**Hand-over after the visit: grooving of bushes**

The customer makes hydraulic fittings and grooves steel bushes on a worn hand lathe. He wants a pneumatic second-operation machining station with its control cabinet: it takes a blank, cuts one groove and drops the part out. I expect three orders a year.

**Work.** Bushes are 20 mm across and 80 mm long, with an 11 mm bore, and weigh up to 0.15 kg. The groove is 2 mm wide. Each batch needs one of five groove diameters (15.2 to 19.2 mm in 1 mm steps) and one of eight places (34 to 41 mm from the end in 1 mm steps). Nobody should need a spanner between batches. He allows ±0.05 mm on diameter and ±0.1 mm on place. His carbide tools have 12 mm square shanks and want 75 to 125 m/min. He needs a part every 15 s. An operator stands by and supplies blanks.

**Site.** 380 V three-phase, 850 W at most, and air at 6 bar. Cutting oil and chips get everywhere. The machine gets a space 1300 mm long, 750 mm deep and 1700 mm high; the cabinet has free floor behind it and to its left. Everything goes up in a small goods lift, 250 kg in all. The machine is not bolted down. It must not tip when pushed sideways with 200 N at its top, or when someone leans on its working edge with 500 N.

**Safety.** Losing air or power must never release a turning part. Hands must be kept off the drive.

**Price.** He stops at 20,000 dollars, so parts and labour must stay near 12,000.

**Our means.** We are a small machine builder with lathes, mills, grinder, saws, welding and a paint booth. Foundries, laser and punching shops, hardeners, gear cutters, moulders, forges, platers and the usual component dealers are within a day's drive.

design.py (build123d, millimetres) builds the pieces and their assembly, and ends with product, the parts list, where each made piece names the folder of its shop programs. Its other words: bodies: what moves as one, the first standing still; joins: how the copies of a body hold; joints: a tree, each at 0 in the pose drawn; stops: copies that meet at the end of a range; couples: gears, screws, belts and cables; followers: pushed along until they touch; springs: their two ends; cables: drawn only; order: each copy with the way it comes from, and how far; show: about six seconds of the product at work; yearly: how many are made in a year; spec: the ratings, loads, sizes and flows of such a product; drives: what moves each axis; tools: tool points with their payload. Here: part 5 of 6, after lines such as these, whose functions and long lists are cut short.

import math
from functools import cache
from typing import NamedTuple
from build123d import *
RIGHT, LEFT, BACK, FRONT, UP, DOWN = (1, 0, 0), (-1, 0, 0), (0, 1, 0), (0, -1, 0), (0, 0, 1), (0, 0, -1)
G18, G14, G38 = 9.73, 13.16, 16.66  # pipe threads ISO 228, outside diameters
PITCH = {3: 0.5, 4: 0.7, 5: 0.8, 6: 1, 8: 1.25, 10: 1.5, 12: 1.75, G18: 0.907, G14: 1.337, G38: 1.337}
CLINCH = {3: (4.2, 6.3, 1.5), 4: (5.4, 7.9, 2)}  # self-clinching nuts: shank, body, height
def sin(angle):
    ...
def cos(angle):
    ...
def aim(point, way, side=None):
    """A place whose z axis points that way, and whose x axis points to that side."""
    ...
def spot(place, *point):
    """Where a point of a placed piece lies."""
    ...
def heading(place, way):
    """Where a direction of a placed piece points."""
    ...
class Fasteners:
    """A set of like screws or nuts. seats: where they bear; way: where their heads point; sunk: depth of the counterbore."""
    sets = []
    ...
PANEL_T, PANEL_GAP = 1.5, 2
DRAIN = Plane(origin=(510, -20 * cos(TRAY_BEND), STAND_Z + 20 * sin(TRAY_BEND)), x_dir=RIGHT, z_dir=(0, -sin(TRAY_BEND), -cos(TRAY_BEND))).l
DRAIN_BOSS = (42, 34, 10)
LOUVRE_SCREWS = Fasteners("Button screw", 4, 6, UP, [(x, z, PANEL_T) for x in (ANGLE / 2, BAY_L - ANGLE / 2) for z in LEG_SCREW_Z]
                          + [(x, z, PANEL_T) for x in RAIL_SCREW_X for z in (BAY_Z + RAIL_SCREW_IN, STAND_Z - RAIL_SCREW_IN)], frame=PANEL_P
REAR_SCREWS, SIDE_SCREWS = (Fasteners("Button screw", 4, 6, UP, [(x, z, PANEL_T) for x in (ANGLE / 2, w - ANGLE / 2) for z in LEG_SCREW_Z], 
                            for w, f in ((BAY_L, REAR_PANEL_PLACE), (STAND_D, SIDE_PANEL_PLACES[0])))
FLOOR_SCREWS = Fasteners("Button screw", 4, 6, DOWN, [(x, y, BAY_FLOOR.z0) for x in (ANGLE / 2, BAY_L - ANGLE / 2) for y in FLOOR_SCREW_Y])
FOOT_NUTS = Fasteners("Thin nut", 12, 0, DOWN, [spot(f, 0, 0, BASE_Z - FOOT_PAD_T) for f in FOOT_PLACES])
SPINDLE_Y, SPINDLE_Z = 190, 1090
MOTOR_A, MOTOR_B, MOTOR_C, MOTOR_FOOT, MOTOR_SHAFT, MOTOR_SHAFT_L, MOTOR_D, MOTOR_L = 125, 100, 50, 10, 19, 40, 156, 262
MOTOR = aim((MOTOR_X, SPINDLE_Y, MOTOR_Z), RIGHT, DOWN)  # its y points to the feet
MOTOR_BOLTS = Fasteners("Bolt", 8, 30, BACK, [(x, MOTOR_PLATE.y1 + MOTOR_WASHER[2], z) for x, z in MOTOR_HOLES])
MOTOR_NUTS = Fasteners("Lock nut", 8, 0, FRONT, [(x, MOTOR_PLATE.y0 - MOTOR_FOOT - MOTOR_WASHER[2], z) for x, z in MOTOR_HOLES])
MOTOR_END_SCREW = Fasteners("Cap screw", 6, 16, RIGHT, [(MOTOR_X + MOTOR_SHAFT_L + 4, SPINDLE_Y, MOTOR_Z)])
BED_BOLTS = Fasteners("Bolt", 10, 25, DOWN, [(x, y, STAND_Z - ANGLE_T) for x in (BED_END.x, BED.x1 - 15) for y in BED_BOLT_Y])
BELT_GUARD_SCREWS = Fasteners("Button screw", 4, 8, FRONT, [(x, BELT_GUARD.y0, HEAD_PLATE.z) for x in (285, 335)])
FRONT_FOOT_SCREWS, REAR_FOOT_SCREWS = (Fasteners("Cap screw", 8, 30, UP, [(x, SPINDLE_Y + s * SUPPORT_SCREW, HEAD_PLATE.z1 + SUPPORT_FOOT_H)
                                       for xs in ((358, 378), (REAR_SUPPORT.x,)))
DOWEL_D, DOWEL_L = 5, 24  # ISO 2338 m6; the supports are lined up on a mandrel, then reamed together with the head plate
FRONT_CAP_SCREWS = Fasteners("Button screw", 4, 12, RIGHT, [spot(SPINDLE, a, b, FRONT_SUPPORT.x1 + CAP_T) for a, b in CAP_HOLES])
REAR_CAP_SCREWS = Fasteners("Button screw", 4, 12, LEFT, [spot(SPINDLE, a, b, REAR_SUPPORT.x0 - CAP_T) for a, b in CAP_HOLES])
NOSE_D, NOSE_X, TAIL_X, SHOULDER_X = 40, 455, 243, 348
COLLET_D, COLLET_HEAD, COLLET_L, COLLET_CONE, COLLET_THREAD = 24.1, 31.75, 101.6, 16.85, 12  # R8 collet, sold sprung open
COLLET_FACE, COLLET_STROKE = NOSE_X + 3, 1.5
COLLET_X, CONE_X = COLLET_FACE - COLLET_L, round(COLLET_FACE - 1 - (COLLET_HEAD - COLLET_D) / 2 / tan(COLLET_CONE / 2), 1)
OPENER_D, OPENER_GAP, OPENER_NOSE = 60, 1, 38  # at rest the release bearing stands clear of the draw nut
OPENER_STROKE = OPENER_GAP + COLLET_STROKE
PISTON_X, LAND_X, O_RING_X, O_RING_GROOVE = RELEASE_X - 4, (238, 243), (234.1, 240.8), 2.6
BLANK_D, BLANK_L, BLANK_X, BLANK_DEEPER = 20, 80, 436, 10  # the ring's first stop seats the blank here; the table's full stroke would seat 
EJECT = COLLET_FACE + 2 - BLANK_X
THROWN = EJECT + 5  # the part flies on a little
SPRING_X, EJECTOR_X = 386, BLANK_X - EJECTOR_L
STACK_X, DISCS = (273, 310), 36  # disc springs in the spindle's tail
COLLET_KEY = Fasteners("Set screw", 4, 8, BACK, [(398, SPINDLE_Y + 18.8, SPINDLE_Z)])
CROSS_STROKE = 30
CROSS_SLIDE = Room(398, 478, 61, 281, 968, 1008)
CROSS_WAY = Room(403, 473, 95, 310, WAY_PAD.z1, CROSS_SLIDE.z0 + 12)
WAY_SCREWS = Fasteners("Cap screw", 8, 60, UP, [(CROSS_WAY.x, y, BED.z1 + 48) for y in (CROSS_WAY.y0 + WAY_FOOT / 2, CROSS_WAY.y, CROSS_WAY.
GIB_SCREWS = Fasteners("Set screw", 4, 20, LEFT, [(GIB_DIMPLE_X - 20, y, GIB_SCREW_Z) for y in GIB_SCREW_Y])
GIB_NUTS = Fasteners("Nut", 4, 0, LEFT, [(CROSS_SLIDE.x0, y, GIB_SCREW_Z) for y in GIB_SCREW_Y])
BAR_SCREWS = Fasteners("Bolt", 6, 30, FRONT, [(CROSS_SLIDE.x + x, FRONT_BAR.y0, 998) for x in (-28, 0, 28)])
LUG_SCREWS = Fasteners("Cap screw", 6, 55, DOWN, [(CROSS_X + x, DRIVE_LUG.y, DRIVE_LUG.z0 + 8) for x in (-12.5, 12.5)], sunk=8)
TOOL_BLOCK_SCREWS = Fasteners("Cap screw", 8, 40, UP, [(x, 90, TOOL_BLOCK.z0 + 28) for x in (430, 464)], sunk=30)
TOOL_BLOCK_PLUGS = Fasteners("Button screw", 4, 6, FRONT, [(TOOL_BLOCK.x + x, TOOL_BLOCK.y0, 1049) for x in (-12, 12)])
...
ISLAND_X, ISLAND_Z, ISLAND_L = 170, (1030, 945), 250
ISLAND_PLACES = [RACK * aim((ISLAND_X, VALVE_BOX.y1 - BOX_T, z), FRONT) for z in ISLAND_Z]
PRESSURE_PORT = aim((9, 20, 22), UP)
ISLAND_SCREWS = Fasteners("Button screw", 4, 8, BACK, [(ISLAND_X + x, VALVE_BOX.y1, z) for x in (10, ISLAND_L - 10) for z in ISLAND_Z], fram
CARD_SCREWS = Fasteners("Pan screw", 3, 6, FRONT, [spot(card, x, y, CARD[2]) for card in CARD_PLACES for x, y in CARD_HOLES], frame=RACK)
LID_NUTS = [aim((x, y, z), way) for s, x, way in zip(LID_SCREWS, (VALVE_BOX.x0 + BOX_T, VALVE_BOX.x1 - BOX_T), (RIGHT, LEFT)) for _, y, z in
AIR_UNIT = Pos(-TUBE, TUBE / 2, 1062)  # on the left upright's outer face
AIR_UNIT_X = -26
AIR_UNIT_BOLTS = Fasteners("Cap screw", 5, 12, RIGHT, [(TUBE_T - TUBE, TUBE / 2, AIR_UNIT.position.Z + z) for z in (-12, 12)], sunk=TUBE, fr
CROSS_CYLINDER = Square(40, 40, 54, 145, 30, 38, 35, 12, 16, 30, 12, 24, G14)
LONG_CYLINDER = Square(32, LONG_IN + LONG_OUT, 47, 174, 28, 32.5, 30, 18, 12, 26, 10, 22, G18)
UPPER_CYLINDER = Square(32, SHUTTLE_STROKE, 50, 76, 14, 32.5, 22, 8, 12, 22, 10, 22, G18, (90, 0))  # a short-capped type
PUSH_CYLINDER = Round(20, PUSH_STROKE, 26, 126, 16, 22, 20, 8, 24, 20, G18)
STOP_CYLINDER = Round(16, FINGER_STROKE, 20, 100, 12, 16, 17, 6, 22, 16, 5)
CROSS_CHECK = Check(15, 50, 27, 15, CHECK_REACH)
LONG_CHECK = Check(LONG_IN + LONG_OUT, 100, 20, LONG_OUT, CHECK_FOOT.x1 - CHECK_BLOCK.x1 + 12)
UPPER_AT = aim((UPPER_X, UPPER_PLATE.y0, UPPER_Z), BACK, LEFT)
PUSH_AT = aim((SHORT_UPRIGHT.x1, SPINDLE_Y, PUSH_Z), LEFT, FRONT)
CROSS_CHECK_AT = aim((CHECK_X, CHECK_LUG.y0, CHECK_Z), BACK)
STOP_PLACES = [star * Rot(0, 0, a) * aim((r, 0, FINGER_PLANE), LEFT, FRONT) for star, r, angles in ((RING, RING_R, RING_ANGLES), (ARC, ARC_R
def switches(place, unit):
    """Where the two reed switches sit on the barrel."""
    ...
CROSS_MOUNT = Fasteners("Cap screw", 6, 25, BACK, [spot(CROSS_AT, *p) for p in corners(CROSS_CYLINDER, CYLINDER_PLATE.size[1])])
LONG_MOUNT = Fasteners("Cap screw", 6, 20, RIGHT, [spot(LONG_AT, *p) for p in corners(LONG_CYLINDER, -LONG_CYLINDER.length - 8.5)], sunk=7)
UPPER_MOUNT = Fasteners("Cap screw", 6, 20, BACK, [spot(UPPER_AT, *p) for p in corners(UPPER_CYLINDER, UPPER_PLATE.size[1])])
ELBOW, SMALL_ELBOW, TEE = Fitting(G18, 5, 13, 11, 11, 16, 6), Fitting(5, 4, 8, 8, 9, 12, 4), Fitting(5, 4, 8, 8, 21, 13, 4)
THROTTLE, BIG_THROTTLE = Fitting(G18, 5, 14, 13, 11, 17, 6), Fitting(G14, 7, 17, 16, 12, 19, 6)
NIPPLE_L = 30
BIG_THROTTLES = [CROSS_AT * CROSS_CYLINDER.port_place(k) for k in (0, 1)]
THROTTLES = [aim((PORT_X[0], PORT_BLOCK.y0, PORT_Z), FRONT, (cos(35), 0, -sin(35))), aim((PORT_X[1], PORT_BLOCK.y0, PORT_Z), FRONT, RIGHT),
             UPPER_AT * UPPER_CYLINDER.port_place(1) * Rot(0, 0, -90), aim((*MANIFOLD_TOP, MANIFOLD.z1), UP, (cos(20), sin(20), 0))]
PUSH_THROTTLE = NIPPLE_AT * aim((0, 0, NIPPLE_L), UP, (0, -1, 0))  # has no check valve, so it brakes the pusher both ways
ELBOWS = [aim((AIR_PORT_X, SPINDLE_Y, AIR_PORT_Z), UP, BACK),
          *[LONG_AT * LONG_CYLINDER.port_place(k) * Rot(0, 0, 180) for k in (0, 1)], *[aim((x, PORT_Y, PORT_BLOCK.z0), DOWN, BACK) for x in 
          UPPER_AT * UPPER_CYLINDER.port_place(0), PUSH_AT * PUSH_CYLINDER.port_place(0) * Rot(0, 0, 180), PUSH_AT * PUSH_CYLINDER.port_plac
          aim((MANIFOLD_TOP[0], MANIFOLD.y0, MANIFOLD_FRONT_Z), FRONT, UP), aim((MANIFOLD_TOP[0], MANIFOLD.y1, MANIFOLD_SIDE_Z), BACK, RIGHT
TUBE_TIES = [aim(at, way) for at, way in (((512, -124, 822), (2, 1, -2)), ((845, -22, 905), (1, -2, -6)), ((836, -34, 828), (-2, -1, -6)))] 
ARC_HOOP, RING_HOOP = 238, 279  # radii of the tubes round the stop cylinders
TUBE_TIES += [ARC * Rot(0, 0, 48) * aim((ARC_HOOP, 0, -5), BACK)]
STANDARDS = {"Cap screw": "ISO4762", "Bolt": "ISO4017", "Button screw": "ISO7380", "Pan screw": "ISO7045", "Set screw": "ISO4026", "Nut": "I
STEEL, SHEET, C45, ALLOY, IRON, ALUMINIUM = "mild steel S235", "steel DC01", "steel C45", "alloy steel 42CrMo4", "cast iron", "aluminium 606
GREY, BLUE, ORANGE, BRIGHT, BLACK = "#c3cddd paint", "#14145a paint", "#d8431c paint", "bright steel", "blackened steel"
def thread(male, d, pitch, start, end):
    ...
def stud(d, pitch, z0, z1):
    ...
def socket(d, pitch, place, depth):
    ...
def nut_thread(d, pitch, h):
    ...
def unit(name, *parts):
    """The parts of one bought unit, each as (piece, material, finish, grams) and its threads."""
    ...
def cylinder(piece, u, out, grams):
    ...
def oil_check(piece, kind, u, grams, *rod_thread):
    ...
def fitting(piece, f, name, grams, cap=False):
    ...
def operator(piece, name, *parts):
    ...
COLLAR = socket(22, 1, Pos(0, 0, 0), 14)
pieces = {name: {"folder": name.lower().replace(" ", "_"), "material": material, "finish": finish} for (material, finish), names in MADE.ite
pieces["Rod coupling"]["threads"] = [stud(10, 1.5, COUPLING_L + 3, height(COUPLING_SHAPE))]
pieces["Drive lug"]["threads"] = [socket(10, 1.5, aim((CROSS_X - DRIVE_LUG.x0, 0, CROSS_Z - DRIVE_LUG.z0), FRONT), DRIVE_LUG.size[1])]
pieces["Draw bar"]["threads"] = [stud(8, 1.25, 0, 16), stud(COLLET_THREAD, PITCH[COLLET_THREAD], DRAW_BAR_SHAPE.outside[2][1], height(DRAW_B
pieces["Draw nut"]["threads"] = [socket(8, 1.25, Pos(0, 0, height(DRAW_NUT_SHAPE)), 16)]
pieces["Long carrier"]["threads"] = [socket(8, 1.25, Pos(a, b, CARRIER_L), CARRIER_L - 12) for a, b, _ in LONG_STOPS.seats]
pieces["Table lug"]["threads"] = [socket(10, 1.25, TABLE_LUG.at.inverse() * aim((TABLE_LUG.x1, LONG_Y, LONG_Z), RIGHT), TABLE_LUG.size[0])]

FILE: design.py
for piece, room, nuts, depth in (("Stop dog", STOP_DOG, STOP_NUT, 12), ("Check post", CHECK_POST, CHECK_NUT, 15), ("Check block", CHECK_BLOCK, LONG_CHECK_NUT, 15), ("Cross carrier", CROSS_CARRIER, CROSS_STOP_NUTS, 12)):
    pieces[piece]["threads"] = [socket(6, 1, room.at.inverse() * nuts.frame * aim(at, nuts.way), depth) for at in nuts.seats]
pieces |= {s.name: {"bought": f"{STANDARDS[s.kind]} {s.name.split()[-1]}", "finish": BLACK if s.kind in ("Cap screw", "Set screw") else "zinc steel"} for s in Fasteners.sets if s.kind in STANDARDS}
for bought in (
    unit(f"socket set screw DIN 913, M6 x {CROSS_STOPS.length}, hardened", (CROSS_STOPS.name, "alloy steel", BLACK, 10, stud(6, 1, 0, -CROSS_STOPS.length))),
    unit("adjustable machine foot M12, steel base 50", ("Levelling foot", "steel", "zinc steel", 110, stud(12, 1.75, 20, 70))),
    unit("drain plug G3/8 with collar", ("Drain plug", "steel", "zinc steel", 22, stud(G38, PITCH[G38], 0, 1 - DRAIN_BOSS[2]))),
    unit("three-phase brake motor, frame 80 on feet, 0.55 kW, 1400 rpm, 380 V 1.5 A, spring brake 5 N m with rectifier", ("Motor housing", "aluminium", "#4a5a70 paint", 7700), ("Motor cowl", "steel", "#4a5a70 paint", 285),
         ("Motor shaft", "steel", BRIGHT, 2755, socket(6, 1, Pos(0, 0, MOTOR_SHAFT_L), 17))),
    unit("V-belt A, 13 x 8, inside length 1120", ("V-belt", "rubber", "#45464c rubber", 121)),
    unit("angular contact ball bearing 7206 B, 30 x 62 x 16, sealed on the outer side", ("Front bearing inner ring", "bearing steel", BRIGHT, 70), ("Front bearing outer ring", "bearing steel", BRIGHT, 130)),
    unit("sealed deep groove ball bearing 6205-2RS, 25 x 52 x 15", ("Rear bearing inner ring", "bearing steel", BRIGHT, 45), ("Rear bearing outer ring", "bearing steel", BRIGHT, 85)),
    {"O-ring": {"bought": f"ORING {OPENER_D - 4}x2", "material": "rubber NBR"}, "Washer M8": {"bought": "ISO7089 M8", "finish": "zinc steel"},
     "Rod nut": {"bought": "ISO4035 M10x1.25"}, "Stop cylinder nut": {"bought": "ISO4035 M16x1.5"}, "Standoff": {"bought": "STANDOFF M3x10"}, "Dowel": {"bought": f"ISO2338 {DOWEL_D}x{DOWEL_L}"}},
    unit("parallel key DIN6885 A 8 x 7 x 25, steel C45", ("Key", C45, BRIGHT, 10)),
    unit("slotted lock nut M24 x 1.5, 36 x 7, self-locking", ("Spindle nut", "steel", BLACK, 28, *nut_thread(24, 1.5, 7))),
    unit(f"stack of {DISCS} disc springs DIN 2093 A, 16 x 8.2 x 0.9, free length 45, 1010 N", ("Disc spring stack", "spring steel", BLACK, 38)),
    unit("sealed angular contact ball bearing 7200 B-2RS, 10 x 30 x 9", ("Release bearing", "bearing steel", BRIGHT, 30)),
    unit("wave spring for a 60 mm bore, free length 11.4, 135 N at 4.5", ("Return spring", "spring steel", BRIGHT, 14)),
    unit("grease nipple M6 with dust cap", ("Grease nipple", "steel", "black plastic", 4, stud(6, 1, 0, -5))),
    unit("R8 collet 20 mm, M12, hardened and ground, sprung open 0.4", ("Collet", "spring steel", BRIGHT, 170, *nut_thread(COLLET_THREAD, PITCH[COLLET_THREAD], SPRING_X - COLLET_X))),
    unit("shoulder screw 5 x 70, M4, 12.9", ("Shoulder screw", "alloy steel 12.9", BLACK, 13, stud(4, 0.7, 0, -8))),
    unit("shoulder screw 6 x 80, M5, 12.9", ("Draw screw", "alloy steel 12.9", BLACK, 21, stud(5, 0.8, 0, -9.5))),
    unit("laminated shim 40 x 9 x 2, peels by 0.05", ("Prop shim", "steel", BRIGHT, 19)),
    unit("hardened guide bush DIN 179 A, 10 x 15 x 20", ("Finger bush", "hardened steel", BRIGHT, 15)),
    unit("floating joint M6 for a cylinder rod, takes up 1 mm and 5 degrees", ("Floating joint", "steel", "zinc steel", 23, socket(6, 1, aim((0, 0, 0), DOWN), STOP_CYLINDER.thread_l + 2), stud(6, 1, JOINT_L, JOINT_L + JOINT_STUD))),
    unit("inductive proximity switch M12 x 1, reach 4, 24 V DC 0.2 A", ("Proximity switch", "brass", "nickel", 22, stud(SENSOR_D, 1, 0, SENSOR_L - 5))),
    unit("lock nut M12 x 1, 17 across flats", ("Sensor nut", "brass", "nickel", 4, *nut_thread(SENSOR_D, 1, 4))),
    unit("steel bush blank 20 x 80", ("Workpiece", "free-cutting steel", BRIGHT, 135)), unit("steel bush 20 x 80, not yet grooved", ("Next blank", "free-cutting steel", BRIGHT, 137)),
    unit("carbide grooving tool, shank 12 x 12, blade 2", ("Grooving tool", "tool steel", BLACK, 65)),
    unit("hardened and ground shaft 16 h6, cut to 399", ("Guide rod", "hardened shaft steel", "chrome", 630)),
    unit("sintered bronze bush 16 x 22 x 25, bore E7", ("Table bush", "sintered bronze", "bronze", 30)),
    unit("sintered bronze bush 12 x 16 x 20", ("Pusher bush", "sintered bronze", "bronze", 12)),
    unit("sintered bronze bush 10 x 14 x 10", ("Shuttle bush", "sintered bronze", "bronze", 5)),
    cylinder("Cross", CROSS_CYLINDER, 0, 720), cylinder("Long", LONG_CYLINDER, LONG_OUT, 600), cylinder("Shuttle", UPPER_CYLINDER, SHUTTLE_STROKE, 330),
    cylinder("Pusher", PUSH_CYLINDER, 0, 170), cylinder("Stop", STOP_CYLINDER, 0, 75),
    oil_check("Cross", "plunger with return spring", CROSS_CHECK, 170), oil_check("Long", "damping both ways", LONG_CHECK, 280, stud(6, 1, LONG_CHECK.reach - 24, LONG_CHECK.reach)),
    unit("cylinder nose nut M22 x 1.5, 27 across flats", ("Pusher cylinder nut", "steel", "zinc steel", 15, *nut_thread(22, 1.5, 8))),
    fitting("Large flow control", BIG_THROTTLE, "banjo flow control G1/4, 6 mm tube, 10 bar", 48, True), fitting("Flow control", THROTTLE, "banjo flow control G1/8, 6 mm tube, 10 bar", 26, True),
    fitting("Pusher throttle", THROTTLE, "banjo throttle G1/8 without check valve, 6 mm tube, 10 bar", 26, True),
    fitting("Elbow", ELBOW, "swivelling brass elbow G1/8, 6 mm tube, 10 bar", 16), fitting("Small elbow", SMALL_ELBOW, "swivelling brass elbow M5, 4 mm tube, 10 bar", 7),
    fitting("Tee", TEE, "swivelling brass tee M5, 4 mm tubes, 10 bar", 11),
    unit("brass extension G1/8 x 30", ("Extension nipple", "brass", "brass", 36, stud(G18, PITCH[G18], 0, -5), socket(G18, PITCH[G18], Pos(0, 0, NIPPLE_L), 7))),
    unit("miniature pressure regulator with bypass check valve, 0.5 to 8 bar, 6 mm tubes", ("Pusher regulator", "aluminium", "aluminium", 120)),
    unit("enclosed motor cam switch, 3 poles, 400 V 16 A", ("Motor switch", "aluminium", "#9ba3a3 paint", 420, *[socket(4, 0.7, SWITCH_BOX.at.inverse() * aim((x, SWITCH_BOX.y1, z), BACK), 9) for x, _, z in SWITCH_SCREWS.seats]),
         ("Motor switch lever", "bakelite", "black plastic", 12)),
    unit("start and stop button station, 1 NO + 1 NC, 24 V, IP65", ("Button station", "aluminium", "#1c6c8e paint", 480, *[socket(4, 0.7, aim((x, y, 0), DOWN), 8) for x, y, _ in STATION_SCREWS.seats], socket(12, 1.5, STATION_ENTRY, 10)),
         ("Station bezel", "PA6", "black plastic", 6), ("Start button", "PA6", "#1c8a80 plastic", 5), ("Stop button", "PA6", "#d63a20 plastic", 6)),
    unit("panel selector valve 3/2, G1/8, 10 bar", ("Selector valve", "aluminium", "#1b3560 paint", 170, stud(22, 1, -BRACKET_T, 10), *[socket(G18, PITCH[G18], SELECTOR.inverse() * port, 7) for port in SELECTOR_PORTS])),
    unit("straight brass fitting G1/8, 6 mm tube, 10 bar", ("Selector port", "brass", "brass", 16, stud(G18, PITCH[G18], 0, -5))),
    unit("selector valve knob, push-on", ("Selector knob", "PA6", "black plastic", 9)),
    unit("knurled panel nut M22 x 1", ("Selector ring nut", "brass", "chrome", 20, *nut_thread(22, 1, 8))),
    unit("multiple tube coupling block, 36 ways, 4 and 6 mm", ("Bulkhead", "aluminium", "aluminium", 600)),
    unit("sensor junction box, 24 ways, 24 V", ("Junction box", "PBT", "black plastic", 260)),
    unit("impulse counter 24 V DC 2 W, seven digits", ("Counter", "ABS", "black plastic", 150), ("Counter wheels", "acetal", "white plastic", 6)),
    operator("Cycle button", "push button 22 mm, green", ("Cycle button cap", "PA6", "#13704f plastic", 3)),
    operator("Emergency stop", "emergency stop button 22 mm, 40 mm mushroom, latching", ("Mushroom", "PA6", "#e0361c plastic", 14)),
    operator("Control switch", "push button 22 mm, black, for control on and reset", ("Control switch knob", "PA6", "black plastic", 4)),
    operator("Pilot lamp", "pilot lamp front 22 mm", ("Pilot lamp lens", "PC", "#d8d8d0 plastic", 3)),
    operator("Door lock", "quarter-turn cabinet lock 22 mm"),
    unit("contact block 1 NO + 2 NC, 24 V 6 A, with threaded collar", ("Contact block", "PA6", "black plastic", 55, COLLAR)),
    unit("lamp holder with bulb 24 V 2 W, with threaded collar", ("Lamp holder", "PA6", "white plastic", 25, COLLAR)),
    unit("cam housing with quarter-turn tongue 46 and detent", ("Lock housing", "steel", "zinc steel", 35, COLLAR), ("Lock tongue", "steel", "zinc steel", 32)),
    unit("earthing set: weld stud M5 x 16 with two nuts and ring terminal", ("Earth stud", "steel", "zinc steel", 6)),
    {f"Clinch nut M{d}": {"bought": f"CLINCH M{d}"} for d in CLINCH},
    unit("weld-on barrel hinge, 12 across, 60 long", ("Hinge pin half", STEEL, BLUE, 30), ("Hinge socket half", STEEL, BLUE, 18)),
    unit("self-adhesive door seal 14 x 24, soft PU foam, 3 kPa at 25%", ("Door gasket", "foam", "#5d6670 rubber", 60)),
    unit("modular PLC, 220 V supply with 24 V DC 4 A out, CPU, 32 inputs, 32 outputs 0.5 A", ("PLC rack", "steel", "black paint", 1300), ("PLC supply", "steel", "#77735f paint", 900),
         ("PLC supply base", "PA6", "#16262c plastic", 150), ("PLC module", "ABS", "#34506e plastic", 330), ("PLC lamp strip", "PC", "#e6bcc4 plastic", 3)),
    unit("safety transformer 220 V to 24 V AC, 20 VA", ("Transformer", "electrical steel", "#ddd6c0 paint", 350), ("Transformer coil", "copper", "#8a3418 paint", 300)),
    unit("terminal strip, 6 ways, 400 V 16 A, with plug-in fuse 2 A", ("Terminal strip", "PA6", "white plastic", 40), ("Terminal plug", "PA6", "#3d6ea0 plastic", 20)),
    unit(f"top-hat rail EN 60715, 35 x 7.5 x {DIN_RAIL.size[0]}", ("Mounting rail", "steel", "zinc steel", 140)),
    unit("isolator front 64 x 64 with red handle for padlocks", ("Isolator plate", "PA6", "#d8b820 plastic", 30, stud(22, 1, 0, -14)), ("Isolator handle", "PA6", "#d63a20 plastic", 25)),
    unit("mains isolator, 3 poles, 400 V 20 A, with threaded collar and terminal covers", ("Isolator", "PA6", "#50545a plastic", 130, COLLAR)),
    unit("rail fuse holder with fuse T 125 mA, 250 V", ("Primary fuse", "PA6", "#c8c8c4 plastic", 50)),
    unit("rail fuse holder with fuse T 1 A, 250 V", ("Secondary fuse", "PA6", "#c8c8c4 plastic", 50)),
    unit("coupling relay, coil 24 V DC 20 mA, contact 250 V 6 A", ("Spindle relay", "PA6", "#3d6ea0 plastic", 60)),
    unit("standstill monitor for three-phase motors to 690 V, 24 V DC 3 W, 2 NO", ("Standstill monitor", "PA6", "#d8b820 plastic", 300)),
    unit("circuit breaker, 3 poles, 400 V 6 A", ("Circuit breaker", "PA6", "#c8c8c4 plastic", 300)),
    unit("miniature contactor 400 V 9 A, coil 24 V AC, 30 VA to pull in, 4.5 VA to hold", ("Contactor", "PA6", "#50545a plastic", 220)),
    unit("thermal overload relay 1.2 to 1.8 A", ("Overload relay", "PA6", "#50545a plastic", 140)),
    unit("emergency stop relay 24 V DC, two channels, monitored reset, 3 NO, 6 A", ("Safety relay", "PA6", "#d8b820 plastic", 200)),
    *[unit(f"cable gland M{d} x 1.5", (f"Gland M{d}", "PA6", "#8b97a8 plastic", d // 2, stud(d, 1.5, 0, -8))) for d in GLANDS],
    *[unit(f"gland lock nut M{d} x 1.5", (f"Gland nut M{d}", "brass", "nickel", round(d * d / 90), *nut_thread(d, 1.5, 3 if d < 50 else 5))) for d in GLANDS],
    *[unit(f"rubber grommet for a {GROMMET_D} mm hole in {t} mm sheet", (f"{piece} grommet", "rubber", "black rubber", 2)) for piece, t in (("Panel", PANEL_T), ("Counter", COUNTER_T))],
    unit("cable tie, 4 wide, 100 long", ("Bundle tie", "PA6", "black plastic", 1)),
    unit("self-adhesive mount 28 x 28 with cable tie", ("Cable tie", "PA6", "black plastic", 3)),
    unit("self-adhesive flat cable clamp 48 x 20", ("Cable clamp", "PA6", "white plastic", 8)),
    unit("valve island, nine 5/2 solenoid valves 24 V DC 2 W, 10 bar",
         ("Valve island", "aluminium", "aluminium", 1700, *[socket(4, 0.7, aim((x, 0, 0), DOWN), 10) for x in (10, ISLAND_L - 10)], socket(G18, PITCH[G18], PRESSURE_PORT, 7))),
    unit("pressure switch G1/8, 1 to 10 bar, 24 V 0.5 A", ("Pressure switch", "brass", "brass", 40, stud(G18, PITCH[G18], 0, -5))),
    unit("pressure gauge 50 mm, 0 to 10 bar, G1/4 bulkhead stem for an 8 mm tube", ("Pressure gauge", "steel", "black paint", 90, stud(G14, PITCH[G14], 0, -12)), ("Gauge dial", "aluminium", "white paint", 5)),
    unit("lock nut G1/4, 17 across flats", ("Gauge nut", "brass", "brass", 4, *nut_thread(G14, PITCH[G14], 4))),
    unit("filter regulator G1/4, 0.5 to 10 bar",
         ("Filter regulator", "zinc", "#1a2248 paint", 320, *[socket(5, 0.8, aim((0, 0, z - AIR_UNIT.position.Z), RIGHT), 13) for _, _, z in AIR_UNIT_BOLTS.seats],
          *[socket(30, 1.5, aim((AIR_UNIT_X, 0, 22 * way[2]), way), 8) for way in (UP, DOWN)], socket(G14, PITCH[G14], aim((AIR_UNIT_X - 22, 0, 10), LEFT), 9)),
         ("Filter bowl", "PC", "#2c3038 plastic", 50, stud(30, 1.5, -22, -15)), ("Filter drain", "PA6", "#a82a20 plastic", 6),
         ("Regulator bonnet", "PA6", "#d0804a plastic", 30, stud(30, 1.5, 22, 15)), ("Regulator knob", "PA6", "#b8301e plastic", 14)),
    unit("3/2 solenoid dump valve G1/4, 24 V DC 3 W", ("Dump valve", "aluminium", "black paint", 190, thread(True, G14, PITCH[G14], (AIR_UNIT_X - 22, 0, 10), (AIR_UNIT_X - 15, 0, 10)))),
):
    pieces |= bought
for piece in ("V-belt", "Cross reed switch", "Long reed switch", "Shuttle reed switch", "Pusher reed switch", "Stop reed switch"):
    pieces[piece]["flexible"] = True
pieces["Workpiece"]["prop"] = pieces["Next blank"]["prop"] = True


# ================================================================ bodies, joins and joints
def named(*items):
    """Copies: of a set of fasteners, "Leg-2" itself, "Leg" for Leg-1, or ("Leg", 1, 3)."""
    names = []
    for item in items:
        if isinstance(item, Fasteners):
            names += item.copies
        elif isinstance(item, tuple):
            names += [f"{item[0]}-{k}" for k in item[1:]]
        else:
            names.append(item if item.rsplit("-", 1)[-1].isdigit() else item + "-1")
    return names


def every(name, n):
    return (name, *range(1, n + 1))


def joined(how, first, *others):
    return [[*named(first), other, how] for other in named(*others)]


FINGERS = named(every("Ring finger", 8), every("Arc finger", 4))
PLATE_CLINCH, FACE_CLINCH, COVER_CLINCH = (("Clinch nut M4", *numbers) for numbers in (range(1, 9), range(9, 13), range(13, 17)))
SWITCHGEAR = ("Circuit breaker", "Primary fuse", "Secondary fuse", "Contactor", "Overload relay", "Spindle relay", "Standstill monitor", "Safety relay")

bodies = {
    "frame": [],
    "motor": named("Motor shaft", "Motor pulley", "End washer", MOTOR_END_SCREW),
    "spindle": named("Spindle", every("Front bearing inner ring", 2), "Inner spacer", "Rear bearing inner ring", "Spindle pulley", "Key", "Spindle spacer", "Spindle nut", "Disc spring stack", COLLET_KEY),
    "opener": named("Opener piston", "O-ring-2", "Release bearing"),
    "collet": named("Collet", "Draw bar", "Draw nut", "Shoulder screw", "Ejector spring"),
    "ejector": named("Ejector"),
    "work": named("Workpiece"),
    "blank": named("Next blank"),
    "cross slide": named("Cross slide", "Gib", GIB_SCREWS, GIB_NUTS, "Front bar", BAR_SCREWS, "Drive lug", LUG_SCREWS, "Rod coupling", "Cross piston rod", "Tool block", TOOL_BLOCK_SCREWS, "Tool holder",
                         HOLDER_SCREWS, "Grooving tool", TOOL_SCREWS, "Stop dog", DOG_SCREWS, STOP_SCREW, STOP_NUT, "Check lug", CHECK_LUG_SCREWS, "Cross oil check", "Cross check knob", "Cross carrier",
                         CROSS_CARRIER_SCREWS, CROSS_STOPS, CROSS_STOP_NUTS, TOOL_BLOCK_PLUGS),
    "feed check": named("Cross check rod"),
    "long slide": named("Table", every("Bush block", 4), every("Table bush", 4), TABLE_SCREWS, "Table lug", TABLE_LUG_SCREWS, "Long piston rod", "Rod nut", "Check block", CHECK_BLOCK_SCREWS,
                        "Long check rod", LONG_CHECK_NUT, "Draw lug", DRAW_LUG_SCREWS, every("Draw screw", 2), "Post pad", POST_PAD_SCREWS, "Cradle post", POST_SCREWS, "Pusher bush", "Deck",
                        "Deck pillar", PILLAR_SCREWS, every("Magazine cheek", 2), MAGAZINE_SCREWS, "Upper foot", UPPER_FOOT_SCREWS, "Upper bar", UPPER_BAR_SCREWS, "Upper plate", UPPER_PLATE_SCREWS,
                        "Shuttle bush", "Shuttle cylinder", UPPER_MOUNT, every("Shuttle reed switch", 2), "Bracket base", BRACKET_SCREWS, "Tall upright", "Short upright", "Gusset", "Pusher cylinder",
                        "Pusher cylinder nut", every("Pusher reed switch", 2), "Manifold", MANIFOLD_SCREWS, "Pusher regulator", REGULATOR_SCREWS, "Extension nipple", ("Flow control", 3, 4),
                        ("Flow control cap", 3, 4), "Pusher throttle", "Pusher throttle cap", ("Elbow", 6, 7, 8, 9, 10), "Chute", CHUTE_SCREWS, "Proximity switch-1", "Sensor nut-1"),
    "carrier": named("Long carrier", LONG_STOPS, LONG_STOP_LOCKS),
    "shuttle": named("Shuttle piston rod", "Draw link", "Shuttle guide", "Yoke", YOKE_SCREWS, "Shuttle blade", BLADE_SCREWS),
    "pusher": named("Pusher piston rod", "Push rod", "Push block", PUSH_BLOCK_SCREW, "Push nose", PUSH_NOSE_SCREW),
    **{f"stop {k}": [f"Stop piston rod-{k}", f"Floating joint-{k}", finger] for k, finger in enumerate(FINGERS, 1)},
    "door": named("Door", "Door gasket", every("Hinge socket half", 2), "Control switch", "Control switch knob", "Contact block-3", "Pilot lamp", "Pilot lamp lens", "Lamp holder", "Door lock", "Lock housing", "Cable tie-2", "Earth stud-3"),
    "lock": named("Lock tongue"),
}
joins = [
    *joined("weld", "Leg-1", ("Long rail", 1, 2), ("Side rail", 1, 2)), *joined("weld", "Leg-2", ("Long rail", 1, 2), "Side rail-3", "Bed rail-2", "Front brace", "Apron"),
    *joined("weld", "Leg-3", ("Long rail", 3, 4), "Side rail-3", "Bed rail-2", "Rear brace"), *joined("weld", "Leg-4", ("Long rail", 3, 4), ("Side rail", 1, 2)),
    *joined("weld", "Base rail-1", ("Leg", 1, 2), every("Cross foot", 2)), *joined("weld", "Base rail-2", ("Leg", 3, 4), every("Cross foot", 2), "Column pad-2"),
    *joined("weld", "Cross foot-1", ("Foot pad", 1, 2)), *joined("weld", "Cross foot-2", ("Foot pad", 3, 4)),
    *joined("weld", "Bed rail-1", ("Long rail", 1, 3)), *joined("weld", "Motor plate", ("Side rail", 1, 2), "Bed rail-1"), *joined("weld", "Bearer", "Front brace", "Rear brace"),
    *joined("weld", "Apron", "Hanger", "Station bracket", "Selector shelf"), *joined("weld", "Front brace", "Station bracket"), *joined("weld", "Rear brace", "Column pad"),
    *joined("weld", "Tray", ("Long rail", 1, 3), "Side rail-1", "Apron", "Hanger", "Front brace", "Rear brace", "Drain boss", "Belt collar"), *joined("rests", "Parts bin", "Tray"),
    *joined("weld", "Bed plate", every("Bed end", 2), every("Bed bar", 2), "Riser", "Way pad", "Slide pad", every("Cylinder arm", 2), "Check post"), *joined("weld", "Riser", "Head plate"),
    *joined("weld", "Packer", "Slide pad", "Anvil"), *joined("weld", "Cylinder plate", every("Cylinder arm", 2)),
    *joined("weld", "Bracket base", "Tall upright", "Short upright"), *joined("weld", "Gusset", "Tall upright", "Short upright"),
    *joined("weld", "Arc plate", "Hood", "Doubler", "Trough"), *joined("weld", "Hood", "Shield bracket"), *joined("weld", "Trough", "Sensor boss"),
    *joined("weld", "Column", "Counter shell", "Column boss"), *joined("weld", "Counter shell", every("Counter side", 2)),
    *joined("weld", "Left upright", "Foot tube-1", every("Cross tube", 4)), *joined("weld", "Right upright", "Foot tube-2", every("Cross tube", 4)),
    *joined("weld", "Strap-1", ("Cross tube", 2, 3, 4)), *joined("weld", "Strap-2", ("Cross tube", 2, 3, 4)), *joined("weld", "Cross tube-3", every("Door rest", 2)),
    *joined("weld", "Cabinet", "Cabinet rim", "Rim rib"), *joined("weld", "Cabinet rim", "Rim rib"), *joined("weld", "Cabinet rim", every("Hinge pin half", 2)), *joined("weld", "Door", every("Hinge socket half", 2)),
    *joined("glue", "Door", "Door gasket", "Cable tie-2"), *joined("glue", "Cabinet", "Cable tie-1", every("Cable clamp", 2)), *joined("snap", "Louvre panel", "Panel grommet"), *joined("snap", "Counter shell", "Counter grommet"),
    *joined("press", "Valve box", every("Standoff", 8)), *joined("press", "Selector valve", "Selector knob"), *joined("press", "Isolator plate", "Isolator handle"),
    *[[f"Bush block-{k}", f"Table bush-{k}", "press"] for k in range(1, 5)], *joined("press", "Head plate", every("Dowel", 4)), *joined("press", "Cradle post", "Pusher bush"), *joined("press", "Upper plate", "Shuttle bush"),
    *joined("press", "Stop hub-1", every("Finger bush", 8)), *joined("press", "Stop hub-2", ("Finger bush", *range(9, 13))), *joined("press", "Opener piston", "Release bearing"),
    *joined("weld", "Side panel-2", ("Leg", 2, 3)), *joined("press", "Terminal strip", "Terminal plug"),
    *joined("press", "Filter bowl", "Filter drain"), *joined("press", "Regulator bonnet", "Regulator knob"), *joined("glue", "Pressure gauge", "Gauge dial"),
    *[[f"{piece}-{k}", f"{piece} cap-{k}", "press"] for piece, n in (("Flow control", 4), ("Large flow control", 2), ("Pusher throttle", 1)) for k in range(1, n + 1)],
    *[join for piece in ("Cross", "Long", "Shuttle", "Pusher") for join in joined("clamp", f"{piece} cylinder", every(f"{piece} reed switch", 2))],
    *[[f"Stop cylinder-{k}", f"Stop reed switch-{k}", "clamp"] for k in range(1, 13)],
    *joined("press", "Back plate", PLATE_CLINCH), *joined("press", "Counter shell", FACE_CLINCH), *joined("press", "Cabinet rim", COVER_CLINCH), *joined("press", "Valve box", every("Clinch nut M3", 4)),
    *[[f"{piece}-1", f"Earth stud-{k}", "weld"] for k, piece in enumerate(("Back plate", "Cabinet", "Door", "Motor plate"), 1)],
    *joined("snap", "Mounting rail", *SWITCHGEAR),
]


def joint(name, kind, on, at, axis, span=None, **more):
    return {"name": name, "type": kind, "on": on, "moves": name, "at": list(at), "axis": list(axis), **({"range": list(span)} if span else {}), **more}


def ends(name, span, moving, fixed):
    return [{"joint": name, "at": at, "between": named(moving, fixed)} for at in span]


def air_drive(name, piece, u, speed, k=1):
    force = round(0.15 * math.pi * u.bore ** 2)  # at 6 bar
    return {"joint": name, "by": [f"{piece} cylinder-{k}", f"{piece} piston rod-{k}"], "rated": force, "peak": force, "speed": speed}


AXIS_AT = (NOSE_X, SPINDLE_Y, SPINDLE_Z)
joints = [
    joint("spindle", "hinge", "frame", AXIS_AT, RIGHT),
    joint("motor", "hinge", "frame", spot(MOTOR, 0, 0, 0), RIGHT),
    joint("opener", "slide", "frame", (PISTON_X, SPINDLE_Y, SPINDLE_Z), RIGHT, (0, OPENER_STROKE)),
    joint("collet", "slide", "spindle", AXIS_AT, RIGHT, (0, COLLET_STROKE)),
    joint("work", "turn-slide", "collet", FALL_AT, RIGHT, range={"slide": [-BLANK_DEEPER, THROWN + RETREAT], "turn": [0, FALL]}, comes_out=True, holds_by=named("Collet", "Workpiece"),
          after={"long slide": LONG_OUT, "carrier": -LONG_OUT, "ejector": -BLANK_DEEPER, "work.slide": THROWN + RETREAT}),
    joint("ejector", "slide", "collet", AXIS_AT, RIGHT, (-BLANK_DEEPER, EJECT), after={"work.slide": THROWN}, holds_by="load"),
    joint("cross slide", "slide", "frame", (CROSS_SLIDE.x, CROSS_SLIDE.y, CROSS_WAY.z1), BACK, (0, CROSS_STROKE)),
    joint("feed check", "slide", "cross slide", spot(CROSS_CHECK_AT, 0, 0, 0), BACK, (-CROSS_CHECK.stroke, 0)),
    joint("long slide", "slide", "frame", (TABLE.x, LONG_Y, ROD_Z), RIGHT, (-LONG_IN, LONG_OUT), after={"carrier": -LONG_OUT}),
    joint("carrier", "slide", "long slide", spot(LONG_CARRIER_AT, 0, 0, CARRIER_L), RIGHT, (-LONG_OUT, PICK_UP), after={"long slide": -PICK_UP}),
    joint("shuttle", "slide", "long slide", spot(UPPER_AT, 0, 0, 0), BACK, (-SHUTTLE_STROKE, 0)),
    joint("blank", "slide", "shuttle", (NEXT_BLANK_X, MAGAZINE_Y, SPINDLE_Z), LEFT, (0, SEATING + RETREAT), comes_out=True, lifts_off=True,
          after={"long slide": LONG_OUT, "carrier": -LONG_OUT, "work.slide": THROWN + RETREAT, "work.turn": FALL, "shuttle": -SHUTTLE_STROKE}),
    joint("pusher", "slide", "long slide", spot(PUSH_AT, 0, 0, 0), LEFT, (0, PUSH_STROKE)),
    *[joint(f"stop {k}", "slide", "frame", spot(place, 0, 0, 0), heading(place, UP), (0, FINGER_STROKE)) for k, place in enumerate(STOP_PLACES, 1)],
    joint("door", "hinge", "frame", spot(HINGE_PLACES[0], 0, 0, 0), heading(RACK, LEFT), (0, 90), holds_by="hand"),
    joint("lock", "hinge", "door", spot(DOOR_LOCK_AT, 0, 0, 0), DOWN, (0, 90), after={"door": 90}, holds_by=named("Lock housing", "Lock tongue")),
]
stops = [
    *ends("opener", [0], "Opener piston", "Rear cap"), *ends("opener", [OPENER_STROKE], "Opener piston", "Rear support"), *ends("collet", [0], "Collet", "Spindle"),
    *ends("ejector", [EJECT], "Ejector", "Shoulder screw"),
    *ends("cross slide", [0], "Cross piston rod", "Cross cylinder"), *ends("cross slide", [CROSS_STROKE], STOP_SCREW, "Anvil"),
    *ends("long slide", (-LONG_IN, LONG_OUT), "Long piston rod", "Long cylinder"), *ends("shuttle", (-SHUTTLE_STROKE, 0), "Shuttle piston rod", "Shuttle cylinder"),
    *ends("carrier", [-LONG_OUT], "Long carrier", "Draw lug"), *ends("carrier", [PICK_UP], "Long carrier", "Draw screw"),
    *ends("pusher", (0, PUSH_STROKE), "Pusher piston rod", "Pusher cylinder"), *ends("door", [0], "Door", "Door rest"), *ends("door", [90], "Door", "Cabinet rim"),
    *[stop for k in range(1, 13) for stop in ends(f"stop {k}", (0, FINGER_STROKE), f"Stop piston rod-{k}", f"Stop cylinder-{k}")],
]
drives = [
    {"joint": "spindle", "by": named("Motor housing", "Motor shaft"), "rated": 2.8, "peak": 6.3, "speed": 1750 * 6, "brake": True},
    {"joint": "opener", "by": named("Rear support", "Opener piston"), "rated": 1690, "peak": 1690, "speed": 10},
    air_drive("cross slide", "Cross", CROSS_CYLINDER, 100), air_drive("long slide", "Long", LONG_CYLINDER, 150), air_drive("shuttle", "Shuttle", UPPER_CYLINDER, 100),
    air_drive("pusher", "Pusher", PUSH_CYLINDER, 200), *[air_drive(f"stop {k}", "Stop", STOP_CYLINDER, 200, k) for k in range(1, 13)],
]


# ================================================================ order of assembly
def first(*items):
    return [{"put": named(*items)}]


def put(way, travel, *items):
    return [{"put": named(*items), "from": list(way), "travel": travel}]


def each(way, travel, *items):
    return [step for name in named(*items) for step in put(way, travel, name)]


def along(path, *items):
    return [{"put": named(*items), "path": [list(move) for move in path]}]


def fit(*sets):
    return [step for s in sets for step in put(heading(s.frame, s.way), (s.length or 30) + s.sunk + 10, s)]


def screw_in(places, travel, *pieces, start=1):
    """Copies that go in along their own axes."""
    return [step for k, place in enumerate(places, start) for step in put(heading(place, UP), travel, *[f"{piece}-{k}" for piece in pieces])]


def group(name, way, travel, *steps):
    """Built aside, then put in: along one way, or by a path."""
    move = {"from": list(way), "travel": travel} if travel else {"path": [list(m) for m in way]}
    return [{"group": name, "steps": sum(steps, [])}, {"put": ["@" + name], **move}]


def in_place(how, *items):
    return [{"put": named(*items), "in_place": how}]


def stop_cylinders(star, numbers):
    steps = [step for k in numbers for step in put(heading(STOP_PLACES[k - 1], DOWN), 20, f"Finger bush-{k}")] + put(heading(star, UP), 60, ("Stop cylinder nut", *numbers))
    for k in numbers:
        inward, out = (heading(STOP_PLACES[k - 1], way) for way in (UP, DOWN))
        steps += group(f"stop unit {k}", out, 150, first(f"Stop cylinder-{k}", f"Stop piston rod-{k}"), put(inward, 20, f"Floating joint-{k}"), put(inward, 15, FINGERS[k - 1]))
        steps += put(out, 15, f"Small elbow-{k}")
    return steps + put(heading(star, UP), 15, ("Tee", *numbers)) + in_place("opened", ("Stop reed switch", *numbers))


def glands(places, d, numbers, opening):
    """Glands from outside; their nuts come in by the box's open side."""
    steps = []
    for k in numbers:
        nut_way = [tuple(40 * v for v in heading(places[k - 1], DOWN)), tuple(120 * v for v in opening)]
        steps += put(heading(places[k - 1], UP), 20, f"Gland M{d}-{k}") + along(nut_way, f"Gland nut M{d}-{k}")
    return steps


def cylinder_parts(piece):
    return f"{piece} cylinder", f"{piece} piston rod"


def reed_switches(piece):
    return in_place("opened", every(f"{piece} reed switch", 2))


def check_parts(piece):
    return f"{piece} oil check", f"{piece} check knob", f"{piece} check rod"


FORWARD, REARWARD, FACING = heading(RACK, FRONT), heading(RACK, BACK), heading(COUNTER_FACE, UP)
OVER_MOTOR = [(0, 0, 40), (0, -60, 0), (-300, 0, 0)]
# Each weldment is painted before anything is screwed to it.
order = sum([
    # the stand, welded in a jig
    first("Leg-1"), put(BACK, 300, ("Side rail", 1, 2)), put(BACK, 60, "Leg-4"), put(RIGHT, 300, "Motor plate"), put(FRONT, 25, "Earth stud-4"), put(RIGHT, 500, every("Long rail", 4)), put(RIGHT, 60, ("Leg", 2, 3)),
    put(UP, 60, every("Bed rail", 2)), put(RIGHT, 60, "Side rail-3"), put(RIGHT, 20, "Side panel-2"), put(DOWN, 20, every("Base rail", 2)),
    put(DOWN, 60, every("Cross foot", 2)), put(DOWN, 20, every("Foot pad", 4)),
    put(FRONT, 60, "Front brace"), put(BACK, 60, "Rear brace"), put(UP, 60, "Apron", "Bearer"),
    put(UP, 20, "Hanger"), put(UP, 50, "Tray"), put(UP, 50, "Belt collar"), put(heading(DRAIN, UP), 20, "Drain boss"), put(FRONT, 60, "Station bracket", "Selector shelf"), put(BACK, 20, every("Column pad", 2)),
    *[group(f"foot {k}", DOWN, 60, first(f"Levelling foot-{k}"), put(UP, 55, nut)) for k, nut in enumerate(FOOT_NUTS.copies, 1)],
    put(heading(DRAIN, UP), 20, "Drain plug"),
    along([(0, 0, -300)], "Bulkhead"), along([(0, 0, -5), (0, 200, 0)], "Junction box"), along([(0, 0, -350)], *HANGER_SCREWS.copies[:3]), along([(0, 0, -45), (0, 100, 0)], HANGER_SCREWS.copies[3]),
    group("bed", UP, 60, first("Bed plate"), put(DOWN, 40, every("Bed end", 2)), put(DOWN, 40, every("Bed bar", 2)), put(UP, 100, "Riser", "Way pad", "Slide pad", "Check post"), put(UP, 50, every("Cylinder arm", 2)),
          put(UP, 20, "Head plate", "Packer"), put(UP, 90, "Anvil"), put(FRONT, 20, "Cylinder plate")),
    put(DOWN, 500, *BED_BOLTS.copies[:2]), along([(0, 0, -50), (-40, 0, 0), (0, 0, -500)], *BED_BOLTS.copies[2:]),
    # motor and headstock
    group("motor", LEFT, 350, first("Motor housing", "Motor cowl", "Motor shaft"), put(RIGHT, 50, "Motor pulley"), put(RIGHT, 10, "End washer"), fit(MOTOR_END_SCREW)),
    put(DOWN, 200, ("Washer M8", 1, 3)), put(DOWN, 200, *MOTOR_NUTS.copies[::2]), along(OVER_MOTOR, ("Washer M8", 2, 4)), along(OVER_MOTOR, *MOTOR_NUTS.copies[1::2]),
    put(BACK, 130, ("Washer M8", 5, 6, 7, 8)), put(BACK, 130, MOTOR_BOLTS),
    group("headstock", UP, 150, first("Spindle"), put(LEFT, 150, "Front bearing inner ring-2", "Front bearing outer ring-2"), put(LEFT, 150, "Inner spacer", "Outer spacer"),
          put(LEFT, 150, "Front bearing inner ring-1", "Front bearing outer ring-1"), put(LEFT, 150, "Front support"), put(RIGHT, 80, "Front cap"), fit(FRONT_CAP_SCREWS), put(UP, 50, "Key"), put(LEFT, 120, "Spindle pulley"), put(LEFT, 60, "Spindle spacer"),
          put(LEFT, 30, "Rear bearing inner ring", "Rear bearing outer ring"), put(LEFT, 15, "Spindle nut"),
          group("collet", RIGHT, 200, first("Collet"), put(LEFT, 35, "Draw bar"), put(RIGHT, 80, "Ejector spring"), put(RIGHT, 40, "Ejector"), put(RIGHT, 90, "Shoulder screw")),
          fit(COLLET_KEY), put(LEFT, 80, "Disc spring stack"), put(LEFT, 40, "Draw nut")),
    fit(FRONT_FOOT_SCREWS), in_place("threaded", "V-belt"), put(LEFT, 50, "Rear support"), fit(REAR_FOOT_SCREWS), put(UP, 30, every("Dowel", 4)), put(UP, 15, "Grease nipple"), put(LEFT, 25, "Return spring"),
    group("opener", LEFT, 25, first("Opener piston"), put(RIGHT, 25, "Release bearing"), in_place("opened", "O-ring-2")), group("rear cap", LEFT, 15, first("Rear cap"), in_place("opened", "O-ring-1")), fit(REAR_CAP_SCREWS),
    put(UP, 160, "Belt guard"), fit(BELT_GUARD_SCREWS),
    # cross slide
    put(FRONT, 70, *cylinder_parts("Cross")), fit(CROSS_MOUNT), reed_switches("Cross"), put(BACK, 30, "Rod coupling"),
    group("front bar", [(0, 17, 0), (0, 0, 250)], 0, first("Front bar"), put(DOWN, 20, "Drive lug"), put(BACK, 20, "Stop dog"), put(LEFT, 20, "Check lug"), fit(LUG_SCREWS, DOG_SCREWS, CHECK_LUG_SCREWS, STOP_SCREW, STOP_NUT)),
    put(FRONT, 50, *check_parts("Cross")), fit(CHECK_SCREW, CHECK_NUT),
    along([(0, 0, 20), (0, 260, 0)], "Cross way"), fit(WAY_SCREWS),
    group("cross slide", BACK, 270, first("Cross slide"), put(BACK, 230, "Gib"), fit(GIB_SCREWS, GIB_NUTS)), fit(BAR_SCREWS),
    put(UP, 60, "Tool block"), fit(TOOL_BLOCK_SCREWS, TOOL_BLOCK_PLUGS), put(UP, 50, "Tool holder"), fit(HOLDER_SCREWS), put(RIGHT, 30, "Grooving tool"), fit(TOOL_SCREWS),
    group("cross stops", BACK, 60, first("Cross carrier"), fit(CROSS_STOPS, CROSS_STOP_NUTS)), fit(CROSS_CARRIER_SCREWS),
    # long slide
    put(UP, 50, every("Prop shim", 2)), put(UP, 50, every("Prop foot", 2)), put(UP, 50, every("Prop", 2)), fit(PROP_BOLTS),
    group("long bed", UP, 250, first("Long bed"), put(UP, 40, "Left rod block"),
          group("long cylinder", UP, 60, first("Right rod block"), put(LEFT, 20, *cylinder_parts("Long")), fit(LONG_MOUNT), reed_switches("Long")), fit(*BLOCK_SCREWS),
          screw_in(ELBOWS[1:3], 15, "Elbow", start=2), put(LEFT, 25, "Rod nut"), along([(-20, 0, 0), (0, 0, 60)], "Table lug"),
          *[group(f"bush block {k}", UP, 40, first(f"Bush block-{k}"), put(RIGHT, 30, f"Table bush-{k}")) for k in range(1, 5)], put(LEFT, 410, every("Guide rod", 2)), fit(ROD_SCREWS),
          put(FRONT, 30, "Port block"), fit(PORT_BLOCK_SCREWS), put(RIGHT, 60, *check_parts("Long")), put(LEFT, 25, LONG_CHECK_NUT),
          put(LEFT, 20, "Check block"), screw_in(ELBOWS[3:5], 15, "Elbow", start=4), put(FRONT, 20, "Ring cheek-1"), put(BACK, 20, "Ring cheek-2"), fit(*CHEEK_SCREWS)),
    fit(LONG_BED_SCREWS, PROP_SCREWS), put(UP, 160, "Table"), fit(TABLE_SCREWS, TABLE_LUG_SCREWS, CHECK_BLOCK_SCREWS),
    put(RIGHT, 20, "Draw lug"), fit(DRAW_LUG_SCREWS),
    # loader
    group("cradle", UP, 150, first("Cradle post"), put(RIGHT, 35, "Pusher bush"), put(DOWN, 20, "Post pad"), fit(POST_SCREWS), put(BACK, 20, "Chute"), fit(CHUTE_SCREWS)),
    fit(POST_PAD_SCREWS), put(UP, 100, "Deck pillar"),
    group("magazine", UP, 100, first("Deck"), put(UP, 20, every("Magazine cheek", 2)), fit(MAGAZINE_SCREWS)), fit(PILLAR_SCREWS), put(RIGHT, 35, "Proximity switch-1"), put(RIGHT, 30, "Sensor nut-1"),
    group("upper stand", UP, 170, first("Upper foot"), put(FRONT, 20, "Upper bar"), fit(UPPER_BAR_SCREWS), put(UP, 100, "Upper plate"), fit(UPPER_PLATE_SCREWS), put(BACK, 15, "Shuttle bush")),
    fit(UPPER_FOOT_SCREWS),
    group("pusher bracket", UP, 200, first("Bracket base"), put(UP, 20, "Tall upright", "Short upright"), put(FRONT, 20, "Gusset")), fit(BRACKET_SCREWS),
    group("push block", UP, 180, first("Push block"), put(LEFT, 20, "Push nose"), fit(PUSH_NOSE_SCREW)), put(UP, 150, "Pusher cylinder nut"), put(RIGHT, 230, "Push rod"),
    put(RIGHT, 50, *cylinder_parts("Pusher")), fit(PUSH_BLOCK_SCREW), reed_switches("Pusher"),
    put(FRONT, 90, *cylinder_parts("Shuttle")), fit(UPPER_MOUNT), reed_switches("Shuttle"), put(BACK, 30, "Draw link"), put(BACK, 20, "Shuttle guide"),
    group("yoke", BACK, 80, first("Yoke"), put(FRONT, 20, "Shuttle blade"), fit(BLADE_SCREWS)), fit(YOKE_SCREWS),
    put(RIGHT, 50, "Pusher regulator"), fit(REGULATOR_SCREWS), put(UP, 20, "Manifold"), fit(MANIFOLD_SCREWS), put(RIGHT, 15, "Extension nipple"),
    screw_in(ELBOWS[:1], 15, "Elbow"), screw_in(ELBOWS[5:], 10, "Elbow", start=6), screw_in(THROTTLES, 15, "Flow control", "Flow control cap"),
    screw_in([PUSH_THROTTLE], 15, "Pusher throttle", "Pusher throttle cap"), screw_in(BIG_THROTTLES, 15, "Large flow control", "Large flow control cap"),
    # stop selectors
    group("ring", RIGHT, 60, first("Ring plate"), put(RIGHT, 50, "Stop hub-1"), fit(RING_HUB_SCREWS), stop_cylinders(RING, range(1, 9)),
          group("long stops", LEFT, 70, first("Long carrier"), fit(LONG_STOPS), put(LEFT, 30, LONG_STOP_LOCKS))), fit(RING_SCREWS, RING_BED_SCREWS), put(RIGHT, 100, every("Draw screw", 2)),
    group("arc", [(0, 12, 0), (0, 0, 30), (0, 100, 0)], 0, first("Arc plate"), put(FRONT, 20, "Hood", "Trough"), put(heading(TROUGH, DOWN), 20, "Sensor boss"), put(BACK, 20, "Doubler"), put(heading(HOOD, UP), 20, "Shield bracket"),
          put(heading(SHIELD, UP), 10, "Chip shield"), fit(SHIELD_SCREW), put(heading(SHIELD, DOWN), 10, SHIELD_NUT), put(heading(TROUGH, DOWN), 20, "Proximity switch-2"), put(heading(TROUGH, DOWN), 35, "Sensor nut-2"),
          put(BACK, 50, "Stop hub-2"), fit(ARC_HUB_SCREWS), stop_cylinders(ARC, range(9, 13))),
    along([(0, 18, 0), (0, 0, 15), (0, 100, 0)], ARC_SCREWS), put(LEFT, 260, "Stay-2"), put(LEFT, 220, "Stay-1"), fit(STAY_SCREWS), along([(30, 0, 0), (0, 0, 45), (0, 120, 0)], "Parts bin"),
    # controls and panels
    group("station", heading(STATION, UP), 30, first("Button station", every("Station bezel", 2), "Start button", "Stop button"), put(heading(STATION, DOWN), 20, "Gland M12-6")),
    *[along([tuple(10 * v for v in heading(STATION, DOWN)), (x, 0, 0), (0, -100, 0)], screw) for x, screw in zip((-40, 40), STATION_SCREWS.copies)],
    put(DOWN, 20, "Selector valve"), screw_in(SELECTOR_PORTS, 10, "Selector port"), put(UP, 15, "Selector ring nut"), put(UP, 15, "Selector knob"),
    group("louvre panel", FRONT, 30, first("Louvre panel"), put(FRONT, 20, "Panel grommet"), put(FRONT, 20, "Motor switch", "Motor switch lever"), fit(SWITCH_SCREWS)), fit(LOUVRE_SCREWS),
    group("rear panel", BACK, 30, first("Rear panel"), glands(GLAND_PLACES, 20, [5], FRONT)), put(LEFT, 20, "Side panel-1"), fit(REAR_SCREWS, SIDE_SCREWS),
    along([(0, 0, -30), (-560, 0, 0)], "Bay floor"), fit(FLOOR_SCREWS),
    group("counter post", BACK, 60, first("Column"), put(LEFT, 20, "Column boss"), group("counter shell", UP, 20, first("Counter shell"), put(heading(COUNTER, BACK), 10, FACE_CLINCH)),
          put(heading(COUNTER, LEFT), 20, "Counter side-1"), put(heading(COUNTER, RIGHT), 20, "Counter side-2")),
    fit(COLUMN_BOLTS), put(LEFT, 20, "Gland M20-6"), along([(0, 0, 25), tuple(90 * v for v in FACING)], "Counter grommet"),
    group("counter face", FACING, 80, first("Counter face"), *[put(FACING, 70, f"Counter-{k}", f"Counter wheels-{k}") for k in (1, 2)], fit(DISPLAY_SCREWS),
          put(FACING, 20, "Cycle button", "Cycle button cap"), put(FACING, 20, "Emergency stop", "Mushroom"), put(heading(COUNTER_FACE, DOWN), 20, ("Contact block", 1, 2))),
    fit(FACE_SCREWS),

    # cabinet
    group("cabinet", heading(RACK, BACK), 300, first("Left upright"), put(DOWN, 20, "Foot tube-1"), put(heading(RACK, RIGHT), 20, every("Cross tube", 4)), put(heading(RACK, RIGHT), 20, "Right upright"),
          put(DOWN, 20, "Foot tube-2"), put(FORWARD, 20, every("Strap", 2), every("Door rest", 2)),
          put(heading(RACK, LEFT), 20, "Filter regulator", "Filter bowl", "Filter drain", "Regulator bonnet", "Regulator knob"), fit(AIR_UNIT_BOLTS), put(heading(RACK, LEFT), 20, "Dump valve"),
          group("valve box", FORWARD, 250, first("Valve box"), put(REARWARD, 15, every("Standoff", 8)), screw_in([RACK * place for place in LID_NUTS], 10, "Clinch nut M3"),
                put(FORWARD, 130, every("Valve island", 2), every("Valve card", 2)), fit(ISLAND_SCREWS, CARD_SCREWS),
                put(FORWARD, 110, every("Pressure switch", 2)), put(DOWN, 20, "Pressure gauge", "Gauge dial"), along([(0, 0, 20), tuple(120 * v for v in FORWARD)], "Gauge nut"),
                glands(SMALL_GLAND_PLACES, 12, (4, 5), FORWARD), glands(AIR_GLAND_PLACES, 16, (1, 2), FORWARD), glands([RACK * BUNDLE_GLAND], 50, [1], FORWARD)),
          fit(VALVE_BOX_SCREWS), put(FORWARD, 30, "Valve lid"), fit(*LID_SCREWS),
          group("control box", FORWARD, 450, first("Cabinet"), put(FORWARD, 170, "Earth stud-2"), group("rim", FORWARD, 40, first("Cabinet rim"), put(REARWARD, 10, COVER_CLINCH, "Rim rib")),
                *[put(FORWARD, 100, f"Hinge pin half-{k}", f"Hinge socket half-{k}") for k in (1, 2)], put(FORWARD, 30, "Door"), put(UP, 25, "Earth stud-3"),
                glands(GLAND_PLACES, 20, range(1, 5), FORWARD), glands(SMALL_GLAND_PLACES, 12, range(1, 4), FORWARD), fit(PLATE_STUDS), put(FORWARD, 170, every("Plate pillar", 4))),
          fit(CABINET_SCREWS), put(FORWARD, 170, "Mounting rail"), fit(RAIL_SCREWS), put(FORWARD, 170, *SWITCHGEAR),
          put(heading(RACK, LEFT), 20, "Isolator plate", "Isolator handle"), along([tuple(25 * v for v in heading(RACK, RIGHT)), tuple(120 * v for v in FORWARD)], "Isolator"),
          group("back plate", [tuple(10 * v for v in FORWARD), (0, 0, -12), tuple(170 * v for v in FORWARD)], 0, first("Back plate"), put(FORWARD, 20, "Earth stud-1"), put(REARWARD, 10, PLATE_CLINCH),
                put(FORWARD, 20, "PLC rack", "PLC supply", "PLC supply base", every("PLC module", 5), every("PLC lamp strip", 5)), put(FORWARD, 20, "Transformer", "Transformer coil"),
                put(FORWARD, 20, "Terminal strip", "Terminal plug"), fit(PLC_SCREWS, SMALL_SCREWS)),
          fit(PLATE_NUTS), along([(0, 0, 24), tuple(150 * v for v in FORWARD)], every("Cable clamp", 2)), put(FORWARD, 20, "Head cover"), fit(COVER_SCREWS),
          put(DOWN, 20, "Control switch", "Control switch knob"), put(DOWN, 20, "Pilot lamp", "Pilot lamp lens"), put(DOWN, 20, "Door lock"),
          put(UP, 25, "Contact block-3", "Lamp holder"), put(UP, 25, "Lock housing", "Lock tongue"),
          put(UP, 25, "Door gasket"), put(UP, 15, "Cable tie-2"), along([(0, 0, 24), tuple(100 * v for v in FORWARD)], "Cable tie-1")),
    in_place("tied", every("Bundle tie", len(TUBE_TIES))), along([(THROWN, 0, 0), (0, 0, 100)], "Workpiece"), put(UP, 70, "Next blank"),
], [])


# ================================================================ tubes and cables
class End(NamedTuple):
    """Where a tube or cable ends, and the way that it leaves from there."""
    at: tuple
    out: tuple
    body: str = "frame"


def mouth(place, f, body="frame", side=1):
    return End(spot(place, side * f.reach, 0, f.height), heading(place, (side, 0, 0)), body)


def riding(*points):
    return [End(p, None, "long slide") for p in points]


def in_rack(*points):
    return [End(spot(RACK, *p.at), p.out and heading(RACK, p.out), p.body) if isinstance(p, End) else spot(RACK, *p) for p in points]


def through(place, way=1):
    """The straight run through a gland: outward, or with -1 inward."""
    return [End(spot(place, 0, 0, z), heading(place, (0, 0, way))) for z in (-12, 26)[::way]]


def inside(place):
    """The end of a wire at the inner mouth of a gland."""
    return through(place, -1)[1]


def ends_in(place):
    """The end of a conduit in its gland."""
    return [through(place, -1)[0], through(place)[0]]


def lead(d, finish, *points):
    ends = [p if isinstance(p, End) else End(p, None) for p in points]
    run = []
    for k, p in enumerate(ends):
        before, after = (Vector(ends[j].at) - Vector(p.at) for j in (max(k - 1, 0), min(k + 1, len(ends) - 1)))
        way = Vector(p.out) * (-1 if k == len(ends) - 1 else 1) if p.out else sum((v.normalized() for v in (-before, after) if v.length), Vector())
        run.append([p.body, [round(v, 1) for v in p.at], [round(v, 3) for v in way.normalized()]])
    return {"d": d, "finish": finish, "through": run}


def socket_of(room, count, k, side, row=0):
    return End(((room.x0 - 8, room.x1 + 8)[side], room.y + 13 * (k - (count - 1) / 2), room.z0 + 12 + 16 * row), (LEFT, RIGHT)[side])


def bulkhead(k, side, row=0):
    """The last bend and the socket."""
    end = socket_of(BULKHEAD, 9, k, side, row)
    x, y, z = end.at
    return [(x + end.out[0] * (34 + 9 * row), y, z - 30), end]


def junction(k, side, row=0):
    end = socket_of(JUNCTION, 6, k, side, row)
    x, y, z = end.at
    return [(x + end.out[0] * (28 + 8 * row), y, z - 22), end]


def hoop(star, r, z, start, stop):
    """Points on a circle about a stop selector."""
    n = max(1, round(abs(stop - start) / 22))
    return [spot(star, r * cos(a), r * sin(a), z) for a in (start + (stop - start) * k / n for k in range(n + 1))]


def reed(place, u, k, body="frame"):
    at = switches(place, u)[k]
    return End(spot(at, -u.tube / 2 - 6, 0, 0), heading(at, LEFT), body)


def banded(k, x, y=0):
    return End(spot(TUBE_TIES[k], x, y, 0), heading(TUBE_TIES[k], UP))


def over_rear_rim(x, k):
    """From the long slide down behind the tray and in under it."""
    return [(x, 405 + 7 * k, 905), (x, 395 + 5 * k, 825), (x, 340, 795)]


def round_ring(k, shift=0):
    """From a cylinder of the ring, round it and in under the tray."""
    angle = RING_ANGLES[k]
    side, from_top, lane = (1, angle, k) if angle <= 180 else (-1, 360 - angle, 8 - k)
    rim = hoop(RING, RING_HOOP + 4 * lane + shift, 22 - 4 * lane + shift, side * (from_top + 8), side * 108) if from_top <= 90 else []
    inward = [(252 + 4 * lane, 130, 4), (200, 146 + 2 * lane, -14)] if rim else [(250, from_top + 6, 2), (196, from_top / 2 + 88, -14)]
    return rim + [spot(RING, (r + shift) * cos(a), side * (r + shift) * sin(a), z + shift) for r, a, z in inward]


def island(k, end, y):
    """The socket for the supply (y > 0) or the exhaust at an island's left (0) or right (1) end."""
    return End(spot(ISLAND_PLACES[k], (-12, ISLAND_L + 12)[end], y, 11), heading(RACK, (LEFT, RIGHT)[end]))


TUBING, CONDUIT, FLEX, WIRE, EARTH = "#8f9bb0 plastic", "black rubber", "#7d8794 plastic", "#7a1c14 plastic", "#7fa828 plastic"
SENSOR_CABLE = "#7d8794 rubber"  # two cores in a sheath
SLIDE = "long slide"
